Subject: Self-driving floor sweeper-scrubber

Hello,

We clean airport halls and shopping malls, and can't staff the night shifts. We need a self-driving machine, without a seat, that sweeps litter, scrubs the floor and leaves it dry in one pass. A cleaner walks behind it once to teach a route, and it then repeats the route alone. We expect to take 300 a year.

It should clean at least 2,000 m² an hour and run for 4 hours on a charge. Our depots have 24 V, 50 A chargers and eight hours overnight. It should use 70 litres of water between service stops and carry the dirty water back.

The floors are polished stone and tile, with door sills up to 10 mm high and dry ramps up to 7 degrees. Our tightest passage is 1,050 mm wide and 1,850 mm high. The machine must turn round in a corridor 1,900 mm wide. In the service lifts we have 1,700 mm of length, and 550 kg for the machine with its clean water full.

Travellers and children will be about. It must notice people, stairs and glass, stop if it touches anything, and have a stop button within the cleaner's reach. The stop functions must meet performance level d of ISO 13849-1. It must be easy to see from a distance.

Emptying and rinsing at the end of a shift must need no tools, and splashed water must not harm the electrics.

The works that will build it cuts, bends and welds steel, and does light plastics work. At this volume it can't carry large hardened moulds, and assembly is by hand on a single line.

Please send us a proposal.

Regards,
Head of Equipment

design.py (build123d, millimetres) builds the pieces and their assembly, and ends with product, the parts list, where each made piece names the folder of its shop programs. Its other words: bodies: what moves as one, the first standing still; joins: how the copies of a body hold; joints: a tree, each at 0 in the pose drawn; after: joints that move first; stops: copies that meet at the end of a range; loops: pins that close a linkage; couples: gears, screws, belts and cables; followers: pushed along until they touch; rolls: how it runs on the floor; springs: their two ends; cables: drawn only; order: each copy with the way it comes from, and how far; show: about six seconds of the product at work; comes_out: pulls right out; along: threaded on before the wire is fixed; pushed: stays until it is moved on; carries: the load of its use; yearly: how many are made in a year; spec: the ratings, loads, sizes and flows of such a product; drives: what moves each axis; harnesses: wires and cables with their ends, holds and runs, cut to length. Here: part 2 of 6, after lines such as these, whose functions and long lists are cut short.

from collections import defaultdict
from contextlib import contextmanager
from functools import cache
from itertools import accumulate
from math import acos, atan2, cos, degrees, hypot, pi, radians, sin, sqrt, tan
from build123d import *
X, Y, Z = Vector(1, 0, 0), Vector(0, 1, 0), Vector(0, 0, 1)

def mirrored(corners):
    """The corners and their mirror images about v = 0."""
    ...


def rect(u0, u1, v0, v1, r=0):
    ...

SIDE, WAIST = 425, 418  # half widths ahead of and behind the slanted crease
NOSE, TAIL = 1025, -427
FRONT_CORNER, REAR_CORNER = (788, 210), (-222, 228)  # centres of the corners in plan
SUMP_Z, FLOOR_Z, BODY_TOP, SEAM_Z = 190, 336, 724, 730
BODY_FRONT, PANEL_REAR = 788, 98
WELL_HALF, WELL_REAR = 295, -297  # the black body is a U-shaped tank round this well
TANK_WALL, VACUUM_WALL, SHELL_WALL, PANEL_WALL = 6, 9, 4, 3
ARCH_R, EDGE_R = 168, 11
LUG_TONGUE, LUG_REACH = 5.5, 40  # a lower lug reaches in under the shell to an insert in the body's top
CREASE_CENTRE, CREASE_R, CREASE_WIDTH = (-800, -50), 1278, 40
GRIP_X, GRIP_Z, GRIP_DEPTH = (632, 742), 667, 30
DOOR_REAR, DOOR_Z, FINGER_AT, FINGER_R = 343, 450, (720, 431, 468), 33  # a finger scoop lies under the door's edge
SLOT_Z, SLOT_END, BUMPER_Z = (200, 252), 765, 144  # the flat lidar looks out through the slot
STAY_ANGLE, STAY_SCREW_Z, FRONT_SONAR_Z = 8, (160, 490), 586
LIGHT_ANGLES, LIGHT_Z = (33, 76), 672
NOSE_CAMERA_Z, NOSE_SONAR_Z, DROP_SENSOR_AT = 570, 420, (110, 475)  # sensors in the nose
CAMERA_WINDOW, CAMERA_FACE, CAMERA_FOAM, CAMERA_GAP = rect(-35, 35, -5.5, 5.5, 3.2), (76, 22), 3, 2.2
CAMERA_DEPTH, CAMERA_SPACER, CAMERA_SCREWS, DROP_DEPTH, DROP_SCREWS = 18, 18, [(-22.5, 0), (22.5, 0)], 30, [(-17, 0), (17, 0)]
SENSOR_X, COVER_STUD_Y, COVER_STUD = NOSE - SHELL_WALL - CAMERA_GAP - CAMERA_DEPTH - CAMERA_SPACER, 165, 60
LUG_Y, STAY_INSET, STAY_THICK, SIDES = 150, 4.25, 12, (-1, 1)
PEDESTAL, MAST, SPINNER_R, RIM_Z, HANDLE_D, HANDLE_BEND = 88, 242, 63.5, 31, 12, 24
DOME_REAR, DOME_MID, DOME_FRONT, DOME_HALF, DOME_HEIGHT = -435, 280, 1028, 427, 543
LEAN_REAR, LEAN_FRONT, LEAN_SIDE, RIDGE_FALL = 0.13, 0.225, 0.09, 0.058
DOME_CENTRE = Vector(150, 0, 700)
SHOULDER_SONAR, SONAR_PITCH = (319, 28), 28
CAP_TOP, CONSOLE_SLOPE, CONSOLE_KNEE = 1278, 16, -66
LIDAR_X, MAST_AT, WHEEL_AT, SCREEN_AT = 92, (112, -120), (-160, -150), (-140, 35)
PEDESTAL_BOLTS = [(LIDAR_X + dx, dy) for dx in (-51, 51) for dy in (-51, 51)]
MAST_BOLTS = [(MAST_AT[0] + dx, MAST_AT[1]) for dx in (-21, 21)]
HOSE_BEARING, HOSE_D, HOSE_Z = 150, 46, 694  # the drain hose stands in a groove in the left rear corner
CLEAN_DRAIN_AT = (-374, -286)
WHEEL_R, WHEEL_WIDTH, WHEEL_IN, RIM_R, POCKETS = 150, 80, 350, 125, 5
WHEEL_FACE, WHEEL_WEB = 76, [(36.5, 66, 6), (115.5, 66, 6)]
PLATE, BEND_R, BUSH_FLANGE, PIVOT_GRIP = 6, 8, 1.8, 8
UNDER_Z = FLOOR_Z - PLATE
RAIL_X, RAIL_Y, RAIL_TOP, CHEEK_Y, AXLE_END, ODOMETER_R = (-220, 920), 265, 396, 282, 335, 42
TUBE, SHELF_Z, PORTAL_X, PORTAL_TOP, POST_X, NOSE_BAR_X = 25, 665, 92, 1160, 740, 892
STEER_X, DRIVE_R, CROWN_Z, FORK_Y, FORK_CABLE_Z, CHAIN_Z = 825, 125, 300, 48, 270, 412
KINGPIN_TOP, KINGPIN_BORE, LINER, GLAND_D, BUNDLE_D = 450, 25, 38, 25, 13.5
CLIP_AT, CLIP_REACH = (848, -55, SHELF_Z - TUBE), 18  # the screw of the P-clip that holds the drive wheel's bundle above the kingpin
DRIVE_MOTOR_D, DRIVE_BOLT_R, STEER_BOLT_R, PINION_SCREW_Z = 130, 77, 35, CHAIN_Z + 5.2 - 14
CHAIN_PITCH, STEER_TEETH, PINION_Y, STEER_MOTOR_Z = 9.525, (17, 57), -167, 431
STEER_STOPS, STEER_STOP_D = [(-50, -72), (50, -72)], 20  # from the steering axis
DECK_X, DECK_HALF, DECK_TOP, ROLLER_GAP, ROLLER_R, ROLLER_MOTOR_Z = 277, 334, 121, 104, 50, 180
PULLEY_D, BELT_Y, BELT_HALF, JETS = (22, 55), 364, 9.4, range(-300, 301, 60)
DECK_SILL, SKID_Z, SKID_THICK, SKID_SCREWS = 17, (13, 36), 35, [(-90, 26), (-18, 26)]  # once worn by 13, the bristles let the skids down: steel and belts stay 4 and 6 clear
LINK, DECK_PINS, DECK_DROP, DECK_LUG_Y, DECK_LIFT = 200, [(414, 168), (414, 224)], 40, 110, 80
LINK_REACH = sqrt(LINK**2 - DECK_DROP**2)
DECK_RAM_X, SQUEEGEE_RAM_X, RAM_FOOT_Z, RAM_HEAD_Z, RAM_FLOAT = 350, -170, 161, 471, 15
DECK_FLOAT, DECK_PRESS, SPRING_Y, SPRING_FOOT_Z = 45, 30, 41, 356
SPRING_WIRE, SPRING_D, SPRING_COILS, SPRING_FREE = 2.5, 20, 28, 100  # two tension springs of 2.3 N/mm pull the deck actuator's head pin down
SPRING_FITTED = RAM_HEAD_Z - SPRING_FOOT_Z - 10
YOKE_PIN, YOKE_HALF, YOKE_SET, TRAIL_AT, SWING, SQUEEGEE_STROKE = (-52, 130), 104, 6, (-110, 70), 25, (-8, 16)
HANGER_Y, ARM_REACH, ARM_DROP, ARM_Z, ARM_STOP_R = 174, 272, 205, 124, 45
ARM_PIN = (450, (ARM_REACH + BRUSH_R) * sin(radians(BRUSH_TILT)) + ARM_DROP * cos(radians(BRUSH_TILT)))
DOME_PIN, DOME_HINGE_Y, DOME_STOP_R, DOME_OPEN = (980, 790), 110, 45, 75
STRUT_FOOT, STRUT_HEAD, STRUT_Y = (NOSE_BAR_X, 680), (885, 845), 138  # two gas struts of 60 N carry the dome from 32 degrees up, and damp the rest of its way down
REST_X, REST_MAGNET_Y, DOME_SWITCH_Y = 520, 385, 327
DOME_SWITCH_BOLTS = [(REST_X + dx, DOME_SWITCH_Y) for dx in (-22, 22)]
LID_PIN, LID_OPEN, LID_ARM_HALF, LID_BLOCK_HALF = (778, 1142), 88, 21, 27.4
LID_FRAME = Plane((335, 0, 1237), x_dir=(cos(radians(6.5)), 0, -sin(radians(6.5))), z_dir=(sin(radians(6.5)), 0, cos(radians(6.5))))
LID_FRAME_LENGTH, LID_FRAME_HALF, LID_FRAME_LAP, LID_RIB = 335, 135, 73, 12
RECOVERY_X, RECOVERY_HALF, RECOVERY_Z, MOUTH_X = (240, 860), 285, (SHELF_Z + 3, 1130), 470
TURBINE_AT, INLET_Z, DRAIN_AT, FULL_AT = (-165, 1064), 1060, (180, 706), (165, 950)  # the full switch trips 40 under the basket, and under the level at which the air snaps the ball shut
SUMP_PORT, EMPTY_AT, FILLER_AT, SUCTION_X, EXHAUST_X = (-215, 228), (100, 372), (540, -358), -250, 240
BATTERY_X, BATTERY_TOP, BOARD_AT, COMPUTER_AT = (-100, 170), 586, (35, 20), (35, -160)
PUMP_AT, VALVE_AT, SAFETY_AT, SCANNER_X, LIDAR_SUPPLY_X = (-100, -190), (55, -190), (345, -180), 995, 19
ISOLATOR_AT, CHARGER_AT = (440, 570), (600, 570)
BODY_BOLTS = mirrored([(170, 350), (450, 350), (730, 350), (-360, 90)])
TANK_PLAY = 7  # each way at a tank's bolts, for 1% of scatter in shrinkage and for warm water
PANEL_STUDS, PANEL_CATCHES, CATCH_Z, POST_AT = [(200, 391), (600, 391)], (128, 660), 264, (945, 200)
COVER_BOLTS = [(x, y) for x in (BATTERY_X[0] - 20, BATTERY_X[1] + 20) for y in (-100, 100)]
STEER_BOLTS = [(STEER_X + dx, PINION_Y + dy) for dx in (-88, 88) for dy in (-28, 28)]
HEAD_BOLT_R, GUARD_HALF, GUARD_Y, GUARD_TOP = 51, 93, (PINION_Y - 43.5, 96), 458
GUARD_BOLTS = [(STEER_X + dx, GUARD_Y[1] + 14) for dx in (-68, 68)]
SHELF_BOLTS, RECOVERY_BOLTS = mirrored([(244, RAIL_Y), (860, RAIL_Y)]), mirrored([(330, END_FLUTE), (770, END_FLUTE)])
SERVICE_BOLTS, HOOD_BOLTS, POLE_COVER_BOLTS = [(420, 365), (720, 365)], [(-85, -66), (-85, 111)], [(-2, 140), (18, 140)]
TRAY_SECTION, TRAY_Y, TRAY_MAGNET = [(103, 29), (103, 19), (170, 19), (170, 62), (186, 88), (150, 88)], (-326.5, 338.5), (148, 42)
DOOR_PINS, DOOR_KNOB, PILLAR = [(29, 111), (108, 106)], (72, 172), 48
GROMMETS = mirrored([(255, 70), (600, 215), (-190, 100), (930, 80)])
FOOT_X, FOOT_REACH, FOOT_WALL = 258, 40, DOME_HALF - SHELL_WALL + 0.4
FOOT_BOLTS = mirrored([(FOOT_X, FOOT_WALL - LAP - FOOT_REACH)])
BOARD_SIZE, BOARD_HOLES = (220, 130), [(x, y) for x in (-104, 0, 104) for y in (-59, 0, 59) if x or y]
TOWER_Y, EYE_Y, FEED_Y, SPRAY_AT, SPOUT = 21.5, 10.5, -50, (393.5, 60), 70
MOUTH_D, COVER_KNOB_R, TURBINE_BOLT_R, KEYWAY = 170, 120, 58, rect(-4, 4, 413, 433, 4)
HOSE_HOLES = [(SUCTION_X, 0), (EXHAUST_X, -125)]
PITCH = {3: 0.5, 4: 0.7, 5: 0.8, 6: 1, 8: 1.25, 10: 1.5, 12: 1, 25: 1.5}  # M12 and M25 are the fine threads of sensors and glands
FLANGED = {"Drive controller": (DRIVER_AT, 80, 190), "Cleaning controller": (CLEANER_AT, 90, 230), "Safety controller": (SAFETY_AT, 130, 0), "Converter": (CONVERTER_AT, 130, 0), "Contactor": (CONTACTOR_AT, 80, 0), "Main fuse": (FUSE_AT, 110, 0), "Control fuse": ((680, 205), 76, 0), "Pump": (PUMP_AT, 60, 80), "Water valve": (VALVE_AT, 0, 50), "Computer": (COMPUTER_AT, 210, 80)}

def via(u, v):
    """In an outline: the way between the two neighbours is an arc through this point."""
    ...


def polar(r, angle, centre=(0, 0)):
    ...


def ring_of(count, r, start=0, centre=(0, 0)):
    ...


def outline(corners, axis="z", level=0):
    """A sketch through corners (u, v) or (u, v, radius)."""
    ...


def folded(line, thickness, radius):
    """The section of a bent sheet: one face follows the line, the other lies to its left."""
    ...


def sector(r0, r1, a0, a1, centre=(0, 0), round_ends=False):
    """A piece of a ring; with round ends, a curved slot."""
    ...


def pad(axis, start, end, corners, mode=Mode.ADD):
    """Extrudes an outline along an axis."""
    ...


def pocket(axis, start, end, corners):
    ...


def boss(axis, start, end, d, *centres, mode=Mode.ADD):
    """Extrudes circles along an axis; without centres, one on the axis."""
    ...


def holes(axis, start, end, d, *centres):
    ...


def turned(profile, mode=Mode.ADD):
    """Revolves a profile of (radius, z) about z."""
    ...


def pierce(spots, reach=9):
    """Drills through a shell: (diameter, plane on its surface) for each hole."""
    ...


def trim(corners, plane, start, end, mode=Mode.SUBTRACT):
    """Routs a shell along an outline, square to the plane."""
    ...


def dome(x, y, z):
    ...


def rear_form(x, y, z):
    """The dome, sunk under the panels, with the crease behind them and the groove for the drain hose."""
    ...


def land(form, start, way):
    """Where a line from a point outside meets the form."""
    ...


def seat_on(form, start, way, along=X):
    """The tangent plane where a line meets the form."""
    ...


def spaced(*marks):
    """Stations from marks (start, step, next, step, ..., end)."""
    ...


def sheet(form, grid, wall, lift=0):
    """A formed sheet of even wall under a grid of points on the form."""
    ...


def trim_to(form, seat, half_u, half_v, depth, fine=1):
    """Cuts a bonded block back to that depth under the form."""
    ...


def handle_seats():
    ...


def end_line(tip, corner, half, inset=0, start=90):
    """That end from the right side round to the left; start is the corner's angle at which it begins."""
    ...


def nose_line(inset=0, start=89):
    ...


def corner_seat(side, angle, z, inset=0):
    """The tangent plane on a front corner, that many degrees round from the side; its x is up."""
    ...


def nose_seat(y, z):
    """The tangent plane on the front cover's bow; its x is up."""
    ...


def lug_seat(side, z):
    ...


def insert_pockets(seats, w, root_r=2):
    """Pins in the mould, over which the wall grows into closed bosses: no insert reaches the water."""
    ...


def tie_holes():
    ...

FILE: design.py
@cache
def body_form(w=0):
    """The black body as one solid; with w, the room inside a wall of that thickness."""
    with BuildPart() as part:
        pad("z", SUMP_Z + w, BODY_TOP - w, [*end_line(TAIL, REAR_CORNER, WAIST, w), (BODY_FRONT - w, WAIST - w), (BODY_FRONT - w, w - WAIST)])
        for side in SIDES:
            ramp = [(CREASE_R - CREASE_WIDTH, side * (WAIST - w)), (CREASE_R, side * (SIDE - w), 60 - w), (2000, side * (SIDE - w)), (2000, side * (WAIST - w))]
            flank = Solid.revolve(Pos(CREASE_CENTRE[0], 0, CREASE_CENTRE[1]) * outline(ramp), 60, Axis((CREASE_CENTRE[0], 0, CREASE_CENTRE[1]), -Y))
            add(flank & pad("y", -500, 500, rect(0, BODY_FRONT - w, SUMP_Z + w, BODY_TOP - w), Mode.PRIVATE))
        pocket("z", 0, 800, rect(WELL_REAR - w, 1000, -WELL_HALF - w, WELL_HALF + w, 65 + w))
        arch = lambda angle: polar(ARCH_R + w, angle, (0, WHEEL_R))
        toe = degrees(acos((PANEL_REAR - 4 - w) / (ARCH_R + w)))
        pocket("y", -500, 500, [(-300, 100), (-300, SUMP_Z + w), (-178 - w / 2, SUMP_Z + w, 40 - w), arch(145), via(*arch(100)), arch(toe), (PANEL_REAR - 4 - w, FLOOR_Z + w, 4 + w), (900, FLOOR_Z + w), (900, 100)])
        pocket("x", -500, -250, rect(-150 - w, 150 + w, 100, FLOOR_Z + w, 8 + w))  # tunnel for the suction hose
        pocket("y", 250, 500, rect(DOOR_REAR - w, 900, DOOR_Z - w, 800, 22 + w))
        grip = pad("y", -500, GRIP_DEPTH - SIDE + w, rect(GRIP_X[0] - w, GRIP_X[1] + w, GRIP_Z - w, 800, 18 + w), Mode.PRIVATE).solid()
        add(grip.fillet(6 + w, grip.edges().group_by(Axis.Y)[-1]), mode=Mode.SUBTRACT)
        channel = pad("x", 400, 800, rect(-28 - w, 28 + w, HOSE_Z - 30 - w, 800, 26 + w), Mode.PRIVATE)
        add(Pos(DOME_CENTRE.X, 0) * Rot(0, 0, HOSE_BEARING) * channel, mode=Mode.SUBTRACT)
        fillet(sharp_edges(part.part), EDGE_R - 0.9 * w)  # the wall builds up a little in corners
        add(Pos(*FINGER_AT) * Solid.make_sphere(FINGER_R + w, Plane((0, 0, 0), x_dir=Z, z_dir=X)), mode=Mode.SUBTRACT)
        insert_pockets(floor_inserts(), w)
        insert_pockets(top_inserts(), w, 4.2)
    return part.part


def sharp_edges(solid):
    """The edges at which faces meet at more than 25 degrees."""
    normals = defaultdict(list)
    for face in solid.faces():
        for edge in face.edges():
            normals[edge].append(face.normal_at(edge @ 0.5))
    return [edge for edge, pair in normals.items() if pair[0].get_angle(pair[-1]) > 25]


def cover_stud_seats():
    return [nose_seat(side * COVER_STUD_Y, UNDER_Z - 8) for side in SIDES]


def cover_holes():
    spots = [(6.6, seat) for seat in (Plane((NOSE, 0, SHELF_Z - TUBE / 2), z_dir=X), *cover_stud_seats())]
    for side in SIDES:
        spots += [(6.6, corner_seat(side, STAY_ANGLE, STAY_SCREW_Z[1])), (12, corner_seat(side, sum(LIGHT_ANGLES) / 2, LIGHT_Z))]
        spots += [(22, corner_seat(side, 11, FRONT_SONAR_Z + k * SONAR_PITCH / 2)) for k in SIDES]
        spots += [(22, nose_seat(0, NOSE_SONAR_Z + side * SONAR_PITCH / 2)), (30, nose_seat(side * DROP_SENSOR_AT[0], DROP_SENSOR_AT[1]))]
    return spots


def make_front_cover():
    with BuildPart() as part:
        pad("z", SLOT_Z[1], BODY_TOP, nose_line() + nose_line(SHELL_WALL)[::-1])
        pocket("z", 0, 800, rect(700, BODY_FRONT + 4, -500, 500))
        pierce(cover_holes())
        trim(CAMERA_WINDOW, nose_seat(0, NOSE_CAMERA_Z), -9, 9)
    return part.part


def floor_inserts():
    return [Plane((*s, FLOOR_Z), z_dir=-Z) for s in BODY_BOLTS]


def top_inserts():
    return [*[Plane((*s, DOOR_Z)) for s in SERVICE_BOLTS], *[Plane((*s, BODY_TOP)) for s in FOOT_BOLTS + lug_spots(-LUG_REACH)]]


def lug_spots(out):
    return [tuple(lug_seat(side, 0).offset(out).origin)[:2] for side in SIDES]


def empty_seat():
    """The level switch sits above the tunnel that parts the two sumps, and leaves 22 litres"""
    return Plane((WELL_REAR, *EMPTY_AT), z_dir=X)


def body_holes():
    drains = [(22, Plane((*spot, SUMP_Z), z_dir=-Z)) for spot in mirrored([CLEAN_DRAIN_AT])]
    port = (16, Plane((SUMP_PORT[0], -WELL_HALF, SUMP_PORT[1]), z_dir=Y))
    return [*drains, (50, Plane((*FILLER_AT, BODY_TOP))), (16, empty_seat()), port, *tie_holes()]


def make_body_tank():
    with BuildPart() as part:
        add(body_form())
        add(body_form(TANK_WALL), mode=Mode.SUBTRACT)
        pierce(body_holes())
    return part.part


def access_panel(side):
    """Slides onto two studs and is held by magnets, so that it pulls off by hand."""
    arch = lambda angle: polar(ARCH_R, angle, (0, WHEEL_R))
    toe = degrees(acos(PANEL_REAR / ARCH_R))
    notch = [(BODY_FRONT, SLOT_Z[0]), (SLOT_END, SLOT_Z[0]), via(SLOT_END - 26, sum(SLOT_Z) / 2), (SLOT_END, SLOT_Z[1]), (BODY_FRONT, SLOT_Z[1])]
    with BuildPart() as part:
        pad("x", PANEL_REAR, BODY_FRONT, [(side * y, *rest) for y, *rest in folded([(SIDE, 320), (SIDE, UNDER_Z), (378, UNDER_Z)], 3, 3)])
        pad("y", side * SIDE, side * (SIDE - 3), [(PANEL_REAR, 320), arch(toe), via(*arch(20)), arch(-7), (540, 133, 90), (615, 166, 90), (718, 166, 8), (732, BUMPER_Z, 8), (BODY_FRONT, BUMPER_Z), *notch, (BODY_FRONT, 320)])
        for x, y in PANEL_STUDS:
            pocket("z", 320, 340, [(x + u, side * (y + v), r) for v, u, r in mirrored([(6, 5.5, 5), (-7, 5.5, 5), (-15, 12, 0)])])
    return part.part


def make_right_access_panel():
    return access_panel(-1)


def make_left_access_panel():
    return access_panel(1)


def make_slot_rim():
    """The raised rim round the end of the lidar's slot; the origin is the centre of that end."""
    r, length = (SLOT_Z[1] - SLOT_Z[0]) / 2, BODY_FRONT - SLOT_END
    with BuildPart() as part:
        pad("z", 0, 2, [(length, r + 10), (0, r + 10), via(-r - 10, 0), (0, -r - 10), (length, -r - 10), (length, -r), (0, -r), via(-r, 0), (0, r), (length, r)])
    return part.part


def make_service_door():
    with BuildPart() as part:
        pad("y", SIDE - 1.5, SIDE, [(DOOR_REAR + 2, BODY_TOP, 3), (DOOR_REAR + 2, DOOR_Z + 2, 22), (BODY_FRONT, DOOR_Z + 2, 3), (BODY_FRONT, BODY_TOP, 3)])
        pocket("y", 400, 430, rect(556, 744, BODY_TOP - 4, 740))
        pad("x", 560, 740, folded([(SIDE, BODY_TOP - 6), (SIDE, BODY_TOP + 1.5), (395, BODY_TOP + 1.5)], 1.5, 2))  # hooks over the service panel
    return part.part


def make_service_panel():
    with BuildPart() as part:
        pad("x", 375, 770, folded([(412, BODY_TOP), (300, BODY_TOP), (300, DOOR_Z), (412, DOOR_Z)], 2, 2))
        holes("y", 290, 310, 22.3, ISOLATOR_AT, CHARGER_AT)
        holes("z", DOOR_Z, DOOR_Z + 2, 9, *SERVICE_BOLTS)
        holes("z", BODY_TOP - 2, BODY_TOP, 6.4, *DOME_SWITCH_BOLTS)
    return part.part


def edge_lead_seat():
    return corner_seat(-1, 45, BUMPER_Z + 18)


def make_bumper_band():
    with BuildPart() as part:
        pad("z", BUMPER_Z, SLOT_Z[0], nose_line() + nose_line(4)[::-1])
        pierce([(15, edge_lead_seat()), *[(6.6, corner_seat(side, STAY_ANGLE, STAY_SCREW_Z[0])) for side in SIDES]])
    return part.part


def make_bumper_shelf():
    with BuildPart() as part:
        pad("z", SLOT_Z[0] - 4, SLOT_Z[0], [*nose_line(4, 77), (830, 330, 20), (900, 200, 40), (966, 90, 40), (966, -90, 40), (900, -200, 40), (830, -330, 20)])
        holes("z", 190, 210, 9, *mirrored([POST_AT]))
        holes("z", 190, 210, 5.5, *mirrored([(SCANNER_X, 16)]))
    return part.part


def make_slot_baffle():
    """The back of the lidar's slot."""
    with BuildPart() as part:
        pad("z", -30, 30, folded([(728, 391), (840, 391), (925, 228)], 3, 3))
    return part.part


def pillar(d, length, thread, both=True):
    """A round spacer, tapped at its top or at both ends."""
    with BuildPart() as part:
        turned([(0, 0), (d / 2 - 0.5, 0), (d / 2, 0.5), (d / 2, length - 0.5), (d / 2 - 0.5, length), (0, length)])
        tapped(thread, length, -1)
        if both:
            tapped(thread, 0, 1)
    return part.part


def tapped(d, face, way, seat=Plane.XY):
    """A blind tapped hole on the seat's z axis, with the tap drill's run-on and point."""
    core, deep = (d - PITCH[d]) / 2, 2 * d + 2
    section = [(0, -1), (d / 2, -1), (d / 2, deep), (core, deep), (core, deep + 3), (0, deep + 3 + 0.6 * core)]
    revolve(seat * outline([(r, face + way * z) for r, z in section], "y"), Axis(seat.origin, seat.z_dir), mode=Mode.SUBTRACT)


def make_bumper_post():
    return pillar(25, UNDER_Z - SLOT_Z[0], 8)


def make_nose_stud():
    return pillar(16, NOSE - SHELL_WALL - NOSE_BAR_X - TUBE / 2, 6, both=False)


def make_cover_stud():
    return pillar(16, COVER_STUD, 6, both=False)


def make_sensor_plate():
    """Welded to the chassis and the nose stud; it carries the nose's camera and drop sensors clear of the cover"""
    (y, z), stud = DROP_SENSOR_AT, SHELF_Z - TUBE / 2
    half = [(y + 22, FLOOR_Z), (y + 22, z + 30, 15), (22, stud + 20, 15)]
    with BuildPart() as part:
        pad("x", -3, 0, [*half, *[(-u, *rest) for u, *rest in half[::-1]]])
        pocket("x", -3, 0, rect(30 - y, y - 30, FLOOR_Z + 25, z + 25, 15))
        holes("x", -3, 0, 16.3, (0, stud))
        holes("x", -3, 0, 22, (0, NOSE_CAMERA_Z), (-y, z), (y, z))
        holes("x", -3, 0, 3.4, *[(0, NOSE_CAMERA_Z + u) for u, _ in CAMERA_SCREWS], *[(side * y, z + u) for side in SIDES for u, _ in DROP_SCREWS])
    return part.part


def make_cover_stay():
    with BuildPart() as part:
        pad("z", -STAY_THICK, 0, rect(BUMPER_Z + 2, STAY_SCREW_Z[1] + 14, -10, 10, 3))
        holes("z", -STAY_THICK, 0, 6, *[(z, 0) for z in STAY_SCREW_Z])
    return part.part


# ---------------------------------------------------------------- grip and lugs of the covers
def make_shell_foot():
    """Its back leans as the dome's side does; the origin is on the body's top, at the wall."""
    with BuildPart() as part:
        pad("x", -22, 22, folded([(-58, 0), (0, 0), (-46 * LEAN_SIDE, 46)], 3, 4))
        holes("z", 0, 3, 9, (0, -FOOT_REACH))
    return part.part


def make_dome_grip():
    wall = lambda z: SHELL_WALL + 0.1 - DOME_HALF + LEAN_SIDE * (z - SEAM_Z)
    with BuildPart() as part:
        pad("x", 657, 738, [(-424, 702, 2), (-416, 702, 2), (-416, BODY_TOP), (-374, BODY_TOP), (-374, 732), (-408, 732, 5), (-408, 765), (wall(765) - 1, 765), (wall(729) - 1, 729)])
        trim_to(dome, seat_on(dome, Vector(698, -460, 752), Y), 60, 24, SHELL_WALL + 0.1)
    return part.part


def make_lower_lug():
    """x is up from the body's top, z out of its wall."""
    with BuildPart() as part:
        pad("y", -24, 24, [(0, 0), (0, -LUG_REACH - 13), (LUG_TONGUE, -LUG_REACH - 13, 2), (LUG_TONGUE, 24, 3), (-14, 24, 8), (-42, 4, 3), (-42, 0)])
        holes("x", 0, LUG_TONGUE, 9, (0, -LUG_REACH))
        holes("x", LUG_TONGUE - 12, LUG_TONGUE, 6, (0, 15))
    return part.part


def upper_lug(side):
    seat = lug_seat(side, BODY_TOP + LUG_TONGUE)
    with BuildPart() as part:
        add(seat * pad("y", -24, 24, [(0, -12), (0, 24, 2), (10, 24, 6), (28, 6, 2), (28, -12)], Mode.PRIVATE))
        for d, start in ((5.5, 0), (11, 8)):
            add(seat * boss("x", start, 50, d, (0, 15), mode=Mode.PRIVATE), mode=Mode.SUBTRACT)
        grid = [[land(rear_form, Vector(-470, side * LUG_Y + y, z), X) for y in spaced(-40, 16, 40)] for z in spaced(710, 20, 790)]
        add(sheet(rear_form, grid, 25, 0.1), mode=Mode.SUBTRACT, clean=False)
    return part.part


def make_right_upper_lug():
    return upper_lug(-1)


def make_left_upper_lug():
    return upper_lug(1)


def dome_hinge_lug(side):
    near, (x, z), (u, v) = DOME_HINGE_Y + PLATE + BUSH_FLANGE, DOME_PIN, STRUT_HEAD
    horn = [(u - 16, v - 12, 10), (u - 16, v + 16, 10), (x - 20, z + 96), (1012, z + 96)]
    with BuildPart() as part:
        pad("y", side * near, side * (near + PLATE), [(1012, z - 58), (x - 62, z - 58, 58), (x - 62, z + 14, 12), *horn])
        pad("y", side * near, side * (near + 14), [(1012, z + 24), (x - 50, z + 24), *horn])
        pad("y", side * near, side * (near + 40), [(1012, z - 46), (x + 23, z - 46), (x - 10, z + 96), (1012, z + 96)])
        boss("y", side * near, side * STRUT_Y, 22, STRUT_HEAD)
        holes("y", side * STRUT_Y, side * (STRUT_Y - 16), 11, STRUT_HEAD)
        holes("y", -200, 200, 12, DOME_PIN)
        pocket("y", -200, 200, sector(DOME_STOP_R - 5.2, DOME_STOP_R + 5.2, 180, 180 + DOME_OPEN, DOME_PIN, True))
        trim_to(dome, seat_on(dome, Vector(1100, side * (near + 20), z + 20), -X, Z), 96, 36, SHELL_WALL + 0.1)
    return part.part


def make_right_dome_lug():
    return dome_hinge_lug(-1)


def make_left_dome_lug():
    return dome_hinge_lug(1)


def make_dome_bracket():
    (x, z), back, front = DOME_PIN, NOSE_BAR_X - TUBE / 2, NOSE_BAR_X + TUBE / 2
    with BuildPart() as part:
        pad("y", 0, PLATE, [(back, SHELF_Z), (front, SHELF_Z), (front + 8, z - 20, 15), (x + 13, z - 13, 12), (x + 13, z + 13, 12), (back, z + 13, 30)])
        holes("y", 0, PLATE, 8, DOME_PIN, (x - DOME_STOP_R, z))
    return part.part


def make_strut_lug():
    """The origin is a gas strut's lower eye; x is up."""
    foot = SHELF_Z - STRUT_FOOT[1]
    with BuildPart() as part:
        pad("z", -12, 0, mirrored([(foot, TUBE / 2), (14, TUBE / 2, 8)]))
        holes("z", -12, 0, 8)
    return part.part


def make_dome_rest():
    """The shut dome's left foot: it stands on the service panel, clings to it by a magnet, and carries the dome switch's actuator."""
    inner = DOME_SWITCH_Y + 28
    with BuildPart() as part:
        pad("x", REST_X - 30, REST_X + 30, [(inner, BODY_TOP), (408, BODY_TOP), (414, SEAM_Z + 1), (430, SEAM_Z + 1), (430, 775), (408, 775, 2), (404, 738, 8), (inner, 738)])
        holes("z", BODY_TOP, BODY_TOP + 3.2, 15.3, (REST_X, REST_MAGNET_Y))
        trim_to(dome, seat_on(dome, Vector(REST_X, 460, 752), -Y), 48, 36, SHELL_WALL + 0.1)
    return part.part


def make_lid_arm():
    """A gooseneck that swings out through the hatch."""
    turn, half = 152 + LID_OPEN, LID_ARM_HALF
    with BuildPart() as part:
        boss("y", -half, half, 20, LID_PIN)
        pad("y", -half, half, [polar(aside, turn + 90, polar(r, turn, LID_PIN)) for r, aside, _ in rect(0, 90, -5, 13)])
        pad("y", -half, half, sector(84, 102, 134, turn + 9, LID_PIN))
        pad("y", -half, half, [(600, 1208), (704, 1183), (712, 1215), (600, 1245)])
        holes("y", -half, half, 10.5, LID_PIN)
        trim_to(dome, seat_on(dome, Vector(665, 0, 1300), -Z), 90, 44, -0.4)
    return part.part


def make_lid_frame():
    """Ribs bonded with methacrylate under the lid and to both cheeks of the gooseneck's head; they carry a push from the free corners to it."""
    form = lambda u, v, w: dome(*LID_FRAME.from_local_coords((u, v, w)))
    length, knee, cheek = LID_FRAME_LENGTH, LID_FRAME_LENGTH - LID_FRAME_LAP, LID_ARM_HALF + 0.1
    with BuildPart() as part:
        pad("z", 0, 34, mirrored([(length, cheek + LID_RIB), (knee, cheek + LID_RIB, 60), (0, LID_FRAME_HALF, 12)]))
        pocket("z", 0, 34, rect(knee, length + 1, -cheek, cheek))
        pocket("z", 0, 34, mirrored([(knee - LID_RIB, cheek + 4, 6), (LID_RIB, LID_FRAME_HALF - 17, 4)]))
        trim_to(form, seat_on(form, Vector(length / 2, 0, 80), -Z), 186, 150, -0.4, fine=3)
    return part.part


def make_lid_block():
    """The gooseneck's arm meets the web when the lid is open."""
    stop = lambda r: polar(5, 62, polar(r, 152, LID_PIN))
    with BuildPart() as part:
        for side in SIDES:
            pad("y", side * (LID_ARM_HALF + 0.4), side * LID_BLOCK_HALF, [(770, 1187), (740, 1187), (740, 1160, 5), (LID_PIN[0] - 4, LID_PIN[1] - 16, 12), (815, 1140), (815, 1170)])
        pad("y", -24, 24, [stop(12), stop(42), (743, 1187), (770, 1187), (815, 1170), (815, 1142), (790, 1154)])
        pad("y", -70, 70, [(743, 1179), (790, 1157), (835, 1128), (835, 1150), (790, 1180), (750, 1195)])  # spreads the stop's load into the dome
        holes("y", -40, 40, 10.3, LID_PIN)
        trim_to(dome, seat_on(dome, Vector(785, 0, 1300), -Z), 78, 84, SHELL_WALL + 0.1)
    return part.part


# ---------------------------------------------------------------- on the roof
def make_lidar_pedestal():
    with BuildPart() as part:
        turned([(64, 0), (87, 0), (87, 1), (80, 1, 6), (80, PEDESTAL, 6), (28, PEDESTAL), (28, PEDESTAL - 6), (64, PEDESTAL - 6)])
        for x, y in PEDESTAL_BOLTS:
            tapped(6, 0, 1, Plane((x - LIDAR_X, y, 0)))
        holes("z", PEDESTAL - 6, PEDESTAL, 5.5, *ring_of(3, 40))
    return part.part


def round_tube(d, wall, length):
    with BuildPart() as part:
        boss("z", 0, length, d)
        holes("z", 0, length, d - 2 * wall)
    return part.part


def make_mast_foot():
    with BuildPart() as part:
        turned([(8.05, 0), (30, 0), (30, 9), (29, 10), (8.05, 10)])
        holes("z", 0, 10, 6, *ring_of(2, 21))
    return part.part


def make_mast():
    return round_tube(16, 3, MAST)


def make_beacon_dish():
    with BuildPart() as part:
        turned([(8.05, -30), (17, -30), (18, -29), (18, 0), (45, 0), (46, 1), (46, 6), (8.05, 6)])
        holes("z", 0, 6, 5.5, *ring_of(3, 32))
    return part.part


def make_hand_wheel():
    with BuildPart() as part:
        turned([(0, 7), (9.5, 7), (10.3, 26, 2), (22, 26, 2), (22.8, 7), (27, 7, 1), (28.5, 21, 6), (41.6, 26, 2), (42, RIM_Z), (41, 32), (5.7, 32), (5.5, 28), (0, 28)])
        turned([(55, RIM_Z), (55.3, 24.5, 6), (71.7, 24.5, 2), (72, RIM_Z), (71.7, 37.5, 2), (55.3, 37.5, 2)])
        add([Pos(*spot, 42) * Solid.make_sphere(7.5) for spot in ring_of(18, 54)[1:]], mode=Mode.SUBTRACT)  # finger notches
        for angle in (0, 120, 240):
            extrude(outline([polar(34, angle - 22), polar(62, angle - 10), polar(62, angle + 10), polar(34, angle + 22)], "z", RIM_Z), amount=5.5, dir=-Z, taper=3)
        add(Pos(SPINNER_R, 0) * turned([(0, 33), (7.8, 33), (7.5, 41), (0, 41)], Mode.PRIVATE))
        add(Pos(SPINNER_R, 0) * turned([(0, 28.4), (3.5, 30.5), (3.5, 41), (0, 41)], Mode.PRIVATE), mode=Mode.SUBTRACT)
        extrude(outline(flatted(10.4, 4.2), "z", 7), amount=17, dir=Z, taper=0.6, mode=Mode.SUBTRACT)
        turned([(0, 24), (2.8, 24), (2.75, 28), (0, 28)], Mode.SUBTRACT)
    return part.part


def flatted(d, flat):
    """A circle with one flat, that far from its centre toward +u."""
    half = sqrt(d * d / 4 - flat * flat)
    return [(flat, half), via(-d / 2, 0), (flat, -half)]


def handle_feet():
    return [seat.offset(1.55) for seat in handle_seats()]


def handle_line():
    feet = handle_feet()
    return [feet[0].origin, *[f.origin + f.z_dir * 46 for f in feet], feet[1].origin]


def swept(path, d, bore=0):
    with BuildSketch(Plane(path @ 0, z_dir=path % 0)) as section:
        Circle(d / 2)
        if bore:
            Circle(bore / 2, mode=Mode.SUBTRACT)
    return sweep(section.sketch, path)


def make_grab_handle():
    with BuildPart() as part:
        with BuildLine() as path:
            FilletPolyline(*handle_line(), radius=HANDLE_BEND)
        swept(path.wire(), HANDLE_D)
        for seat in handle_feet():
            tapped(6, 0, 1, seat)
    return part.part


# ---------------------------------------------------------------- chassis and upper frame: one MIG weldment
def flange_bolts(unit, placed=True):
    (x, y), along, across = FLANGED[unit]
    return sorted({(x * placed + i * along / 2, y * placed + j * across / 2) for i in SIDES for j in SIDES})


def tank_holes(low, high, bolts, guides):
    """Three slots, by the way they run, locate a tank whatever its size; the other holes are oversize all round."""
    for spot in bolts:
        if spot in guides:
            trim(rect(-5 - TANK_PLAY, 5 + TANK_PLAY, -5.3, 5.3, 5.3), Plane((*spot, 0), x_dir=guides[spot], z_dir=Z), low, high)
        else:
            holes("z", low, high, 10 + 2 * TANK_PLAY, spot)


def make_chassis_plate():
    stay = [tuple(corner_seat(1, STAY_ANGLE, 0, STAY_INSET + STAY_THICK).from_local_coords((0, v, 0)))[:2] for v in (-12, 12)]
    with BuildPart() as part:
        pad("z", UNDER_Z, FLOOR_Z, mirrored([(985, 200, 30), (940, 310, 30), *sorted(stay, reverse=True), (780, 402), (104, 402, 10), (104, 291, 8), (-292, 291, 66), (-292, 138, 8), (-400, 138, 20)]))
        through = lambda d, *spots: holes("z", UNDER_Z, FLOOR_Z, d, *spots)
        through(9, *mirrored([POST_AT]))
        tank_holes(UNDER_Z, FLOOR_Z, BODY_BOLTS, {BODY_BOLTS[0]: Y, BODY_BOLTS[-1]: Y, BODY_BOLTS[3]: X})
        through(6.1, *mirrored(PANEL_STUDS))
        through(80.5, (STEER_X, 0))
        through(64, *HOSE_HOLES)
        through(32, *GROMMETS)
        through(9, *ring_of(4, HEAD_BOLT_R, 45, (STEER_X, 0)))
        through(6, *COVER_BOLTS, *STEER_BOLTS, *GUARD_BOLTS)
        through(5, *[s for unit in FLANGED if unit != "Computer" for s in flange_bolts(unit)])
        for x in (DECK_RAM_X, SQUEEGEE_RAM_X):
            pocket("z", UNDER_Z, FLOOR_Z, rect(x - 28, x + 28, -19, 19, 12))
    return part.part


def box_tube(width, height, wall, length, cross_holes=()):
    with BuildPart() as part:
        pad("x", 0, length, rect(-width / 2, width / 2, -height / 2, height / 2, wall))
        pocket("x", 0, length, rect(wall - width / 2, width / 2 - wall, wall - height / 2, height / 2 - wall))
        if cross_holes:
            holes("z", 0, height, 9, *[(x, 0) for x in cross_holes])
    return part.part

def make_rail():
    return box_tube(40, RAIL_TOP - FLOOR_Z, 3, RAIL_X[1] - RAIL_X[0])


def make_portal_post():
    return box_tube(TUBE, TUBE, 2, PORTAL_TOP - RAIL_TOP)


def make_front_post():
    return box_tube(TUBE, TUBE, 2, SHELF_Z - TUBE - RAIL_TOP)


def make_cross_bar():
    return box_tube(TUBE, TUBE, 2, 2 * RAIL_Y - TUBE)


def make_shelf_bar():
    start = PORTAL_X + TUBE / 2
    return box_tube(TUBE, TUBE, 2, NOSE_BAR_X - PORTAL_X, [x - start for x, y in SHELF_BOLTS if y > 0])


def make_axle_cheek():
    with BuildPart() as part:
        pad("y", 0, PLATE, [(-200, UNDER_Z), (-34, 110, 30), (34, 110, 30), (58, 230, 40), (100, UNDER_Z)])
        holes("y", 0, PLATE, 50.3, (0, WHEEL_R))
        holes("y", 0, PLATE, 12, (0, WHEEL_R + ODOMETER_R))
    return part.part


def make_axle_tube():
    return round_tube(50, 5, 2 * AXLE_END)


def make_stub_axle():
    """z = 0 is the wheel's inner face. Seat for two 6205 bearings."""
    collar = AXLE_END - WHEEL_IN
    with BuildPart() as part:
        turned([(0, collar - 40), (18.8, collar - 40), (19.8, collar - 39), (19.8, collar), (24, collar), (24, collar + 8), (16, collar + 8), (16, 2), (12.5, 2), (12.5, 60.8), (11.7, 61.6), (0, 61.6)])
        tapped(10, 61.6, -1)
    return part.part


def make_yoke_lug():
    axle = lambda angle: polar(25.05, angle, (0, WHEEL_R))
    with BuildPart() as part:
        pad("y", 0, PLATE, [axle(130), via(*axle(190)), axle(250), (-14, 114, 3), (YOKE_PIN[0] - 17, 114, 14), (YOKE_PIN[0] - 17, 146, 14), (-24, 176, 3)])
        holes("y", 0, PLATE, 12, YOKE_PIN)
    return part.part


def eye_plate(height, half_foot, slot=0):
    """Stands on z = 0 and takes a clevis pin at that height; in a slot, the pin can rise that far."""
    with BuildPart() as part:
        pad("y", 0, PLATE, [(-half_foot, 0), (half_foot, 0), (14, height + slot + 15, 12), (-14, height + slot + 15, 12)])
        if slot:
            pocket("y", 0, PLATE, rect(-5.25, 5.25, height - 5.1, height + slot + 5.1, 5.25))
        else:
            holes("y", 0, PLATE, 10.3, (0, height))
    return part.part


def make_actuator_tower():
    return eye_plate(RAM_HEAD_Z - FLOOR_Z, 34, RAM_FLOAT)


def make_deck_tower():
    with BuildPart() as part:
        add(eye_plate(RAM_HEAD_Z - FLOOR_Z, 34, DECK_FLOAT))
        holes("y", 0, PLATE, 10.2, (0, SPRING_FOOT_Z - FLOOR_Z))
    return part.part


def make_spring_anchor():
    """z = 0 is the tower's inner face; the groove takes the spring's hook."""
    groove = SPRING_Y - TOWER_Y
    with BuildPart() as part:
        turned([(0, 0), (5, 0), (5, groove - 1.5), (4, groove - 1.5), (4, groove + 1.5), (5, groove + 1.5), (5, groove + 6.2), (4.2, groove + 7), (0, groove + 7)])
    return part.part


def make_spring_pin():
    """The deck actuator's head pin, with grooves for two E-clips DIN 6799 8 and for the springs' hooks."""
    clip_at = TOWER_Y + PLATE + 0.5
    half = [(5, clip_at), (4, clip_at), (4, clip_at + 1.05), (5, clip_at + 1.05), (5, SPRING_Y - 1.5), (4, SPRING_Y - 1.5), (4, SPRING_Y + 1.5), (5, SPRING_Y + 1.5), (5, SPRING_Y + 6.2), (4.2, SPRING_Y + 7), (0, SPRING_Y + 7)]
    with BuildPart() as part:
        turned(mirrored(half))
    return part.part


def make_deck_spring():
    return round_tube(SPRING_D, SPRING_WIRE, SPRING_FITTED)


def make_catch_post():
    with BuildPart() as part:
        pad("y", 0, PLATE, [(-20, UNDER_Z), (-20, CATCH_Z - 4, 4), (20, CATCH_Z - 4, 4), (20, UNDER_Z)])
    return part.part


def make_panel_stud():
    with BuildPart() as part:
        turned([(0, -5), (2.5, -5), (3, -4.5), (3, 0), (5, 0), (5, 3.4), (7.5, 3.4), (7.5, 5.4), (6.7, 6.2), (0, 6.2)])
    return part.part


def make_deck_bracket():
    x = DECK_PINS[0][0] + LINK_REACH
    with BuildPart() as part:
        pad("y", 0, PLATE, [(x - 30, UNDER_Z), (x - 17, 191, 14), (x + 17, 191, 14), (x + 70, UNDER_Z)])
        holes("y", 0, PLATE, 8, *[(x, z + DECK_DROP) for _, z in DECK_PINS])
    return part.part


def make_brush_hanger():
    x, z = ARM_PIN
    with BuildPart() as part:
        pad("y", 0, PLATE, [(x - 22, UNDER_Z), (x - 22, z - 20, 14), (x + 62, z - 20, 12), (x + 75, UNDER_Z)])
        holes("y", 0, PLATE, 12.2, ARM_PIN)
        holes("y", 0, PLATE, 8, (x + ARM_STOP_R, z))
    return part.part


def make_turbine_bracket():
    """Fills the corner between the right portal post and the cross bar."""
    (y, z), post, bar = TURBINE_AT, TUBE / 2 - RAIL_Y, PORTAL_TOP - TUBE
    with BuildPart() as part:
        pad("x", -PLATE, 0, [(post, z - 80), (y + 68, z - 80, 40), (y + 68, z + 30, 30), (y + 35, bar), (post, bar)])
        holes("x", -PLATE, 0, 89, TURBINE_AT)
        holes("x", -PLATE, 0, 6.6, *ring_of(3, TURBINE_BOLT_R, 90, TURBINE_AT))
    return part.part


def make_console_bracket():
    top = CAP_TOP - PANEL_WALL
    with BuildPart() as part:
        pad("x", LIDAR_X - 64, LIDAR_X + 64, folded([(88, PORTAL_TOP), (88, top), (-146, top), (-146, PORTAL_TOP)], 4, 4))
        holes("z", top - 4, top, 6.6, *PEDESTAL_BOLTS, *MAST_BOLTS)
        holes("z", top - 4, top, 50, (LIDAR_X, 0))
        holes("z", top - 4, top, 12, MAST_AT)
    return part.part


def make_tank_shelf():
    """A drip tray over the motor controllers: spilt water leaves it beside the rails and ahead of the electrics."""
    back, half, rim = RECOVERY_X[0] - 14, RECOVERY_HALF + 7, SHELF_Z + 16
    with BuildPart() as part:
        pad("x", back + 10, RECOVERY_X[1] + 14, folded([(-half, rim), (-half, SHELF_Z), (half, SHELF_Z), (half, rim)], 3, 3))
        pad("y", 10 - half, half - 10, folded([(back, rim), (back, SHELF_Z), (back + 14, SHELF_Z)], 3, 3))
        holes("z", SHELF_Z, RECOVERY_Z[0], 6.6, *SHELF_BOLTS)
        tank_holes(SHELF_Z, RECOVERY_Z[0], RECOVERY_BOLTS, {RECOVERY_BOLTS[0]: Y, RECOVERY_BOLTS[-1]: Y, RECOVERY_BOLTS[1]: X})
    return part.part


def make_battery_cover():
    """Clamps the battery to the chassis and carries the computer and the vehicle board."""
    (back, front), top = BATTERY_X, BATTERY_TOP
    with BuildPart() as part:
        pad("y", -235, 150, folded([(back - 32, FLOOR_Z), (back - 0.5, FLOOR_Z), (back - 0.5, top), (front + 0.5, top), (front + 0.5, top - 110)], 2, 2))
        holes("z", FLOOR_Z, FLOOR_Z + 2, 7, *COVER_BOLTS)
        holes("z", top, top + 2, 6.4, *flange_bolts("Computer"), *HOOD_BOLTS, *POLE_COVER_BOLTS)
        holes("z", top, top + 2, 4.2, *[(BOARD_AT[0] + x, BOARD_AT[1] + y) for x, y in BOARD_HOLES])
    return part.part


def make_battery_cover_leg():
    front = BATTERY_X[1]
    with BuildPart() as part:
        pad("y", -235, 150, folded([(front + 2.5, BATTERY_TOP - 85), (front + 2.5, FLOOR_Z), (front + 32, FLOOR_Z)], 2, 2))
        holes("z", FLOOR_Z, FLOOR_Z + 2, 7, *COVER_BOLTS)
    return part.part


def make_board_hood():
    """A roof over the vehicle board and the computer, which sheds drips to the rear."""
    back, foot, top = BATTERY_X[0] + 1, BATTERY_TOP + 2, 756
    roof = lambda reach: polar(reach, 3, (back, top))
    with BuildPart() as part:
        pad("y", -35, 70, folded([roof(30), (back, top), (back, foot), (back + 21, foot)], 2, 2))
        pad("y", -55, 100, folded([roof(260), roof(12)], 2, 2))
        pad("y", -205, -55, folded([roof(220), roof(12)], 2, 2))
        pad("z", foot, foot + 2, rect(back + 7, back + 21, HOOD_BOLTS[0][1] - 8, HOOD_BOLTS[1][1] + 8))
        holes("z", foot, foot + 2, 5.5, *HOOD_BOLTS)
    return part.part


def make_pole_cover():
    """Insulates the battery's poles from above and from each other."""
    foot, top = BATTERY_TOP + 2, BATTERY_TOP + 34
    with BuildPart() as part:
        pad("z", top - 3, top, rect(30, 170, 176, 240, 4))
        pad("z", foot, top, [(30, 130), (34, 130), (34, 237), (104, 237), (104, 204), (107, 204), (107, 237), (166, 237), (166, 240), (30, 240, 4)])
        pad("z", foot, foot + 4, rect(-12, 34, 130, 150))
        holes("z", foot, foot + 4, 5.5, *POLE_COVER_BOLTS)
    return part.part


def make_vehicle_board():
    with BuildPart() as part:
        pad("z", 0, 1.6, rect(-BOARD_SIZE[0] / 2, BOARD_SIZE[0] / 2, -BOARD_SIZE[1] / 2, BOARD_SIZE[1] / 2))
        holes("z", 0, 1.6, 3.2, *BOARD_HOLES)
    return part.part


# ---------------------------------------------------------------- rear wheels: z = 0 is the inner face
def wheel_pockets():
    for k in range(POCKETS):
        face = Rot(0, 0, 360 * k / POCKETS) * outline([(56, 19, 22), (56, -19, 22), (109, -35), via(114.5, 0), (109, 35)], "z", WHEEL_FACE)
        extrude(face, amount=3, dir=-Z, taper=25, mode=Mode.SUBTRACT)


def make_wheel_centre():
    with BuildPart() as part:
        bore = [(26.5, 77), (25.99, 76.5), (25.99, 47), (23, 47), (23, 17), (25.99, 17), (25.99, 2.5), (26.5, 2)]  # seats 52 N7 for two 6205 bearings
        turned([*bore, (33, 2), (33, 10), (34.3, 10), *WHEEL_WEB, (118, 0), (RIM_R, 0), (RIM_R, WHEEL_WIDTH), (117, WHEEL_WIDTH), (116, WHEEL_FACE), (36, WHEEL_FACE), (35, 77)])
        wheel_pockets()
    return part.part


def make_tyre():
    with BuildPart() as part:
        turned([(RIM_R, 1), (WHEEL_R, 3, 7), (WHEEL_R, WHEEL_WIDTH - 3, 7), (RIM_R, WHEEL_WIDTH - 1)])
    return part.part


def make_hub_cap():
    with BuildPart() as part:
        turned([(21, 66), (25.4, 66), (26.035, 67), (26.035, 70), (24.4, 70), (24.4, 72.7), (26.035, 72.7), (26.035, 77), (35, 77), (35, 80), (34, 81), (0, 81), (0, 77), (21, 77)])  # groove for an O-ring 49x2
    return part.part


def make_bearing_spacer():
    return round_tube(32, 3, 30)


def make_axle_washer():
    with BuildPart() as part:
        boss("z", 0, 3, 32)
        holes("z", 0, 3, 10.5)
    return part.part


# ---------------------------------------------------------------- steering: z is the steering axis
def make_steering_housing():
    """Seats 68 N7 for two 6008 bearings."""
    with BuildPart() as part:
        turned([(34.5, 324), (39.5, 324), (40, 324.5), (40, FLOOR_Z), (62, FLOOR_Z), (62, 346), (40, 346), (40, 409), (34.5, 409), (33.99, 408.5), (33.99, 395), (31, 395), (31, 339), (33.99, 339), (33.99, 324.5)])
        holes("z", FLOOR_Z, 346, 9, *ring_of(4, HEAD_BOLT_R, 45))
    return part.part


def make_steering_doubler():
    """Carries the front wheel's load and drive moment out to the rails."""
    with BuildPart() as part:
        pad("z", UNDER_Z - 12, UNDER_Z, mirrored([(80, 60, 20), (45, 130, 40), (45, RAIL_Y + 20, 15), (-45, RAIL_Y + 20, 15), (-45, 130, 40), (-80, 60, 20)]))
        holes("z", UNDER_Z - 12, UNDER_Z, 81.5)
        holes("z", UNDER_Z - 12, UNDER_Z, 8, *ring_of(4, HEAD_BOLT_R, 45))
        holes("z", UNDER_Z - 12, UNDER_Z, STEER_STOP_D + 0.3, *STEER_STOPS)
    return part.part


def make_steering_stop():
    """Welded into the doubler. The fork's crown meets one just past each end of the steering's range, so that the drive's wires can't be wound up"""
    with BuildPart() as part:
        boss("z", CROWN_Z + 1, UNDER_Z, STEER_STOP_D)
    return part.part


def make_chain_guard():
    """Its notch passes the motor; the steering bracket's end plate closes that end."""
    right, left = GUARD_Y
    with BuildPart() as part:
        pad("x", -GUARD_HALF, GUARD_HALF, folded([(right, GUARD_TOP), (left, GUARD_TOP), (left, FLOOR_Z), (left + 24, FLOOR_Z)], 1.5, 1.5))
        holes("z", GUARD_TOP, GUARD_TOP + 1.5, 32)
        pocket("z", GUARD_TOP, GUARD_TOP + 1.5, rect(-43, 43, right - 10, PINION_Y + 46, 5))
        holes("z", FLOOR_Z, FLOOR_Z + 1.5, 7, *[(x - STEER_X, y) for x, y in GUARD_BOLTS])
    return part.part


def make_chain_guard_end():
    with BuildPart() as part:
        pad("y", GUARD_Y[0], GUARD_Y[0] + 1.5, rect(1 - GUARD_HALF, GUARD_HALF - 1, FLOOR_Z + 1, GUARD_TOP - 0.5, 3))
    return part.part


def make_chain_guard_side():
    with BuildPart() as part:
        pad("x", 0, 1.5, rect(GUARD_Y[0], GUARD_Y[1] + 1.5, FLOOR_Z + 11, GUARD_TOP + 1.5, 3))
    return part.part


def make_kingpin():
    """Hollow for the drive's wires. Key DIN 6885 8x7, thread M40x1.5 for a lock nut GUK 8."""
    bore, top = KINGPIN_BORE / 2, KINGPIN_TOP
    with BuildPart() as part:
        turned([(bore + 0.5, CROWN_Z), (22, CROWN_Z), (22, 312), (24, 312), (24, 324), (20, 324), (20, 435), (18.8, 435), (18.8, 438), (20, 438), (20, top - 1.2), (18.8, top), (bore + 0.5, top), (bore, top - 0.5), (bore, CROWN_Z + 0.5)])
        pocket("x", 16, 21, KEYWAY)
    return part.part


def make_kingpin_liner():
    """One is pressed into each end of the kingpin, so that the bundle turns on acetal; z = 0 is under the flange."""
    r, length = KINGPIN_BORE / 2 + 0.04, LINER
    with BuildPart() as part:
        turned([(11, -length), (r - 0.5, -length), (r, 1 - length), (r, 0), (15, 0), (15, 1), (12.5, 1), (11.5, 0), (11, -2)])
    return part.part


def make_cable_guard():
    """A shelf on the fork's leg between the bundle and the tyre."""
    with BuildPart() as part:
        pad("z", 0, 2, [(-22, FORK_Y), (-22, -16, 15), (22, -16, 15), (22, FORK_Y)])
    return part.part


def make_clip_tab():
    with BuildPart() as part:
        pad("z", -PLATE, 0, rect(-10, NOSE_BAR_X + 8 - CLIP_AT[0], -10, 10, 4))
        holes("z", -PLATE, 0, 6)
    return part.part


def make_kingpin_spacer():
    """Between the inner rings, so that the nut clamps the sprocket past the balls; pipe DN 40."""
    return round_tube(48.3, 3.7, 56)


def make_fork_crown():
    with BuildPart() as part:
        pad("z", CROWN_Z, CROWN_Z + 12, [(-60, FORK_Y + 20, 5), (-42, -40, 30), (42, -40, 30), (60, FORK_Y + 20, 5)])
        holes("z", CROWN_Z, CROWN_Z + 12, 44.3)
    return part.part


def make_fork_leg():
    with BuildPart() as part:
        pad("y", FORK_Y, FORK_Y + 12, [(-55, CROWN_Z), polar(92, 170, (0, DRIVE_R)), via(0, DRIVE_R - 92), polar(92, 10, (0, DRIVE_R)), (55, CROWN_Z)])
        holes("y", 0, 100, DRIVE_MOTOR_D + 0.5, (0, DRIVE_R))
        holes("y", 0, 100, 9, *ring_of(6, DRIVE_BOLT_R, 0, (0, DRIVE_R)))
        holes("y", 0, 100, GLAND_D, (0, FORK_CABLE_Z))
    return part.part


def make_steering_bracket():
    top = STEER_MOTOR_Z - 4
    with BuildPart() as part:
        pad("y", -42, 42, folded([(-102, FLOOR_Z), (-60, FLOOR_Z), (-60, top), (60, top), (60, FLOOR_Z), (102, FLOOR_Z)], 4, 4))
        holes("z", top, top + 4, 50.5)
        holes("z", top, top + 4, 6.6, *ring_of(4, STEER_BOLT_R, 45))
        for x, y in STEER_BOLTS:  # slots tension the chain
            pocket("z", FLOOR_Z, FLOOR_Z + 4, rect(x - STEER_X - 3.3, x - STEER_X + 3.3, y - PINION_Y - 7, y - PINION_Y + 7, 3.3))
    return part.part


# ---------------------------------------------------------------- scrub deck: its origin is on the floor under its middle
def make_deck_housing():
    back, hem = TRAY_SECTION[-1][0] - 1 - DECK_X, TRAY_SECTION[-1][1] + 3
    with BuildPart() as part:
        pad("y", -DECK_HALF, DECK_HALF, folded([(109, 28), (109, DECK_TOP), (back, DECK_TOP), (back, hem)], 3, 4))
    return part.part


def deck_side(side):
    """The right one drives the rear roller, and the front roller comes out through its notch. The left one is turned about, and passes the tray too."""
    driven, idle = (-ROLLER_GAP / 2, ROLLER_R), (ROLLER_GAP / 2, ROLLER_R)
    from_axle = lambda *corners: [(side * (DECK_X - x), *rest) for x, *rest in corners]
    tail, crown = from_axle((84, DECK_SILL, 5), (84, 38, 10), (140, 112, 10), (151, 154, 10)), [(40, 230, 30), (-40, 230, 30)]
    notch = [(idle[0] - 52, DECK_SILL, 3), polar(52, 180, idle), via(*polar(52, 115, idle))]
    if side < 0:
        corners = [*notch, polar(52, 0, idle), (idle[0] + 52, 24, 3), (126, 24, 6), (126, 154, 10), *crown, *tail[::-1]]
    else:
        (heel, heel_top), *_, (back, top) = TRAY_SECTION
        window = from_axle((back - 1, top + 2), (heel - 0.8, heel_top + 3), (heel - 0.8, DECK_SILL))
        corners = [*notch, polar(52, 50, idle), *window, *tail, *crown, (-126, 154, 10), (-126, DECK_SILL, 16)]
    with BuildPart() as part:
        pad("y", -DECK_HALF - PLATE, -DECK_HALF, corners)
        through = lambda d, *spots: holes("y", -400, -300, d, *spots)
        through(42.3, driven)
        through(40.3, (0, ROLLER_MOTOR_Z))
        through(6.6, *ring_of(4, 36, 45, (0, ROLLER_MOTOR_Z)))
        through(10.1, *DOOR_PINS)
        through(8, DOOR_KNOB)
        through(5, *ring_of(3, 28, 0, driven))
    return part.part


def make_deck_side():
    return deck_side(-1)


def make_left_deck_side():
    return deck_side(1)


def make_idler_plate():
    """The roller's door: it sits on two pins under one star knob, and comes off with its idler and the skirt."""
    idle = (ROLLER_GAP / 2, ROLLER_R)
    with BuildPart() as part:
        pad("y", -DECK_HALF - 2 * PLATE, -DECK_HALF - PLATE, [(-8, DECK_SILL, 4), (104, DECK_SILL, 16), (104, 62, 10), (86, 91, 2), (121, 92, 4), (121, 150, 10), (86, 190, 10), (50, 190, 10), (38, 150, 10), (21, 136, 10)])
        holes("y", -400, -300, 42.3, idle)
        holes("y", -400, -300, 10.2, *DOOR_PINS)
        holes("y", -400, -300, 9, DOOR_KNOB)
        holes("y", -400, -300, 5, *ring_of(3, 28, 0, idle))
    return part.part


def make_door_pin():
    with BuildPart() as part:
        turned([(0, 0), (5, 0), (5, 17), (3, 22), (0, 22)])
    return part.part


def make_deck_beam():
    return box_tube(40, 20, 3, 2 * DECK_HALF)


def make_deck_web():
    x = DECK_PINS[0][0]
    with BuildPart() as part:
        pad("y", 0, PLATE, [(DECK_RAM_X - 18, DECK_TOP + 20), (x + 16, DECK_TOP + 20, 10), (x + 16, DECK_PINS[1][1] + 15, 12), (x - 16, DECK_PINS[1][1] + 15, 12)])
        holes("y", 0, PLATE, 8, *DECK_PINS)
    return part.part


def make_deck_lug():
    return eye_plate(RAM_FOOT_Z - DECK_TOP - 20, 17)


def make_spray_bar():
    """Square tube; the feed nipple enters its flat top."""
    with BuildPart() as part:
        pad("y", -DECK_HALF, DECK_HALF, rect(-7.5, 7.5, -7.5, 7.5, 1.5))
        pocket("y", -DECK_HALF, DECK_HALF, rect(-6, 6, -6, 6))
        holes("z", -8, 0, 2, *[(0, y) for y in JETS])
        holes("z", 0, 8, 10.1, (0, FEED_Y))
    return part.part


def make_feed_nipple():
    return round_tube(10, 1.5, 25)


def make_tray_guide():
    _, (back, floor), (front, _), *_ = TRAY_SECTION
    with BuildPart() as part:
        pad("y", -DECK_HALF, DECK_HALF, folded([(back - 2.8, floor + 12), (back - 2.8, floor - 2), (front + 2.8, floor - 2), (front + 2.8, floor + 12)], 2, 2))
        for y in range(-200, 201, 100):  # windows under the tray's drain holes
            pocket("z", floor - 2, floor, rect(back + 15, front - 15, y - 42, y + 42, 8))
    return part.part


def make_debris_tray():
    """A drawer: with the deck down it pulls out to the left by its handle."""
    with BuildPart() as part:
        pad("y", *TRAY_Y, folded(TRAY_SECTION[:-1], 1.5, 1.5))
        holes("z", 10, 25, 4.5, *[(x, 50 * k) for x in (124, 150) for k in range(-5, 6)])
    return part.part


def tray_slope():
    (x0, z0), (x1, z1) = TRAY_SECTION[0], TRAY_SECTION[-1]
    return Vector(x1 - x0, 0, z1 - z0)
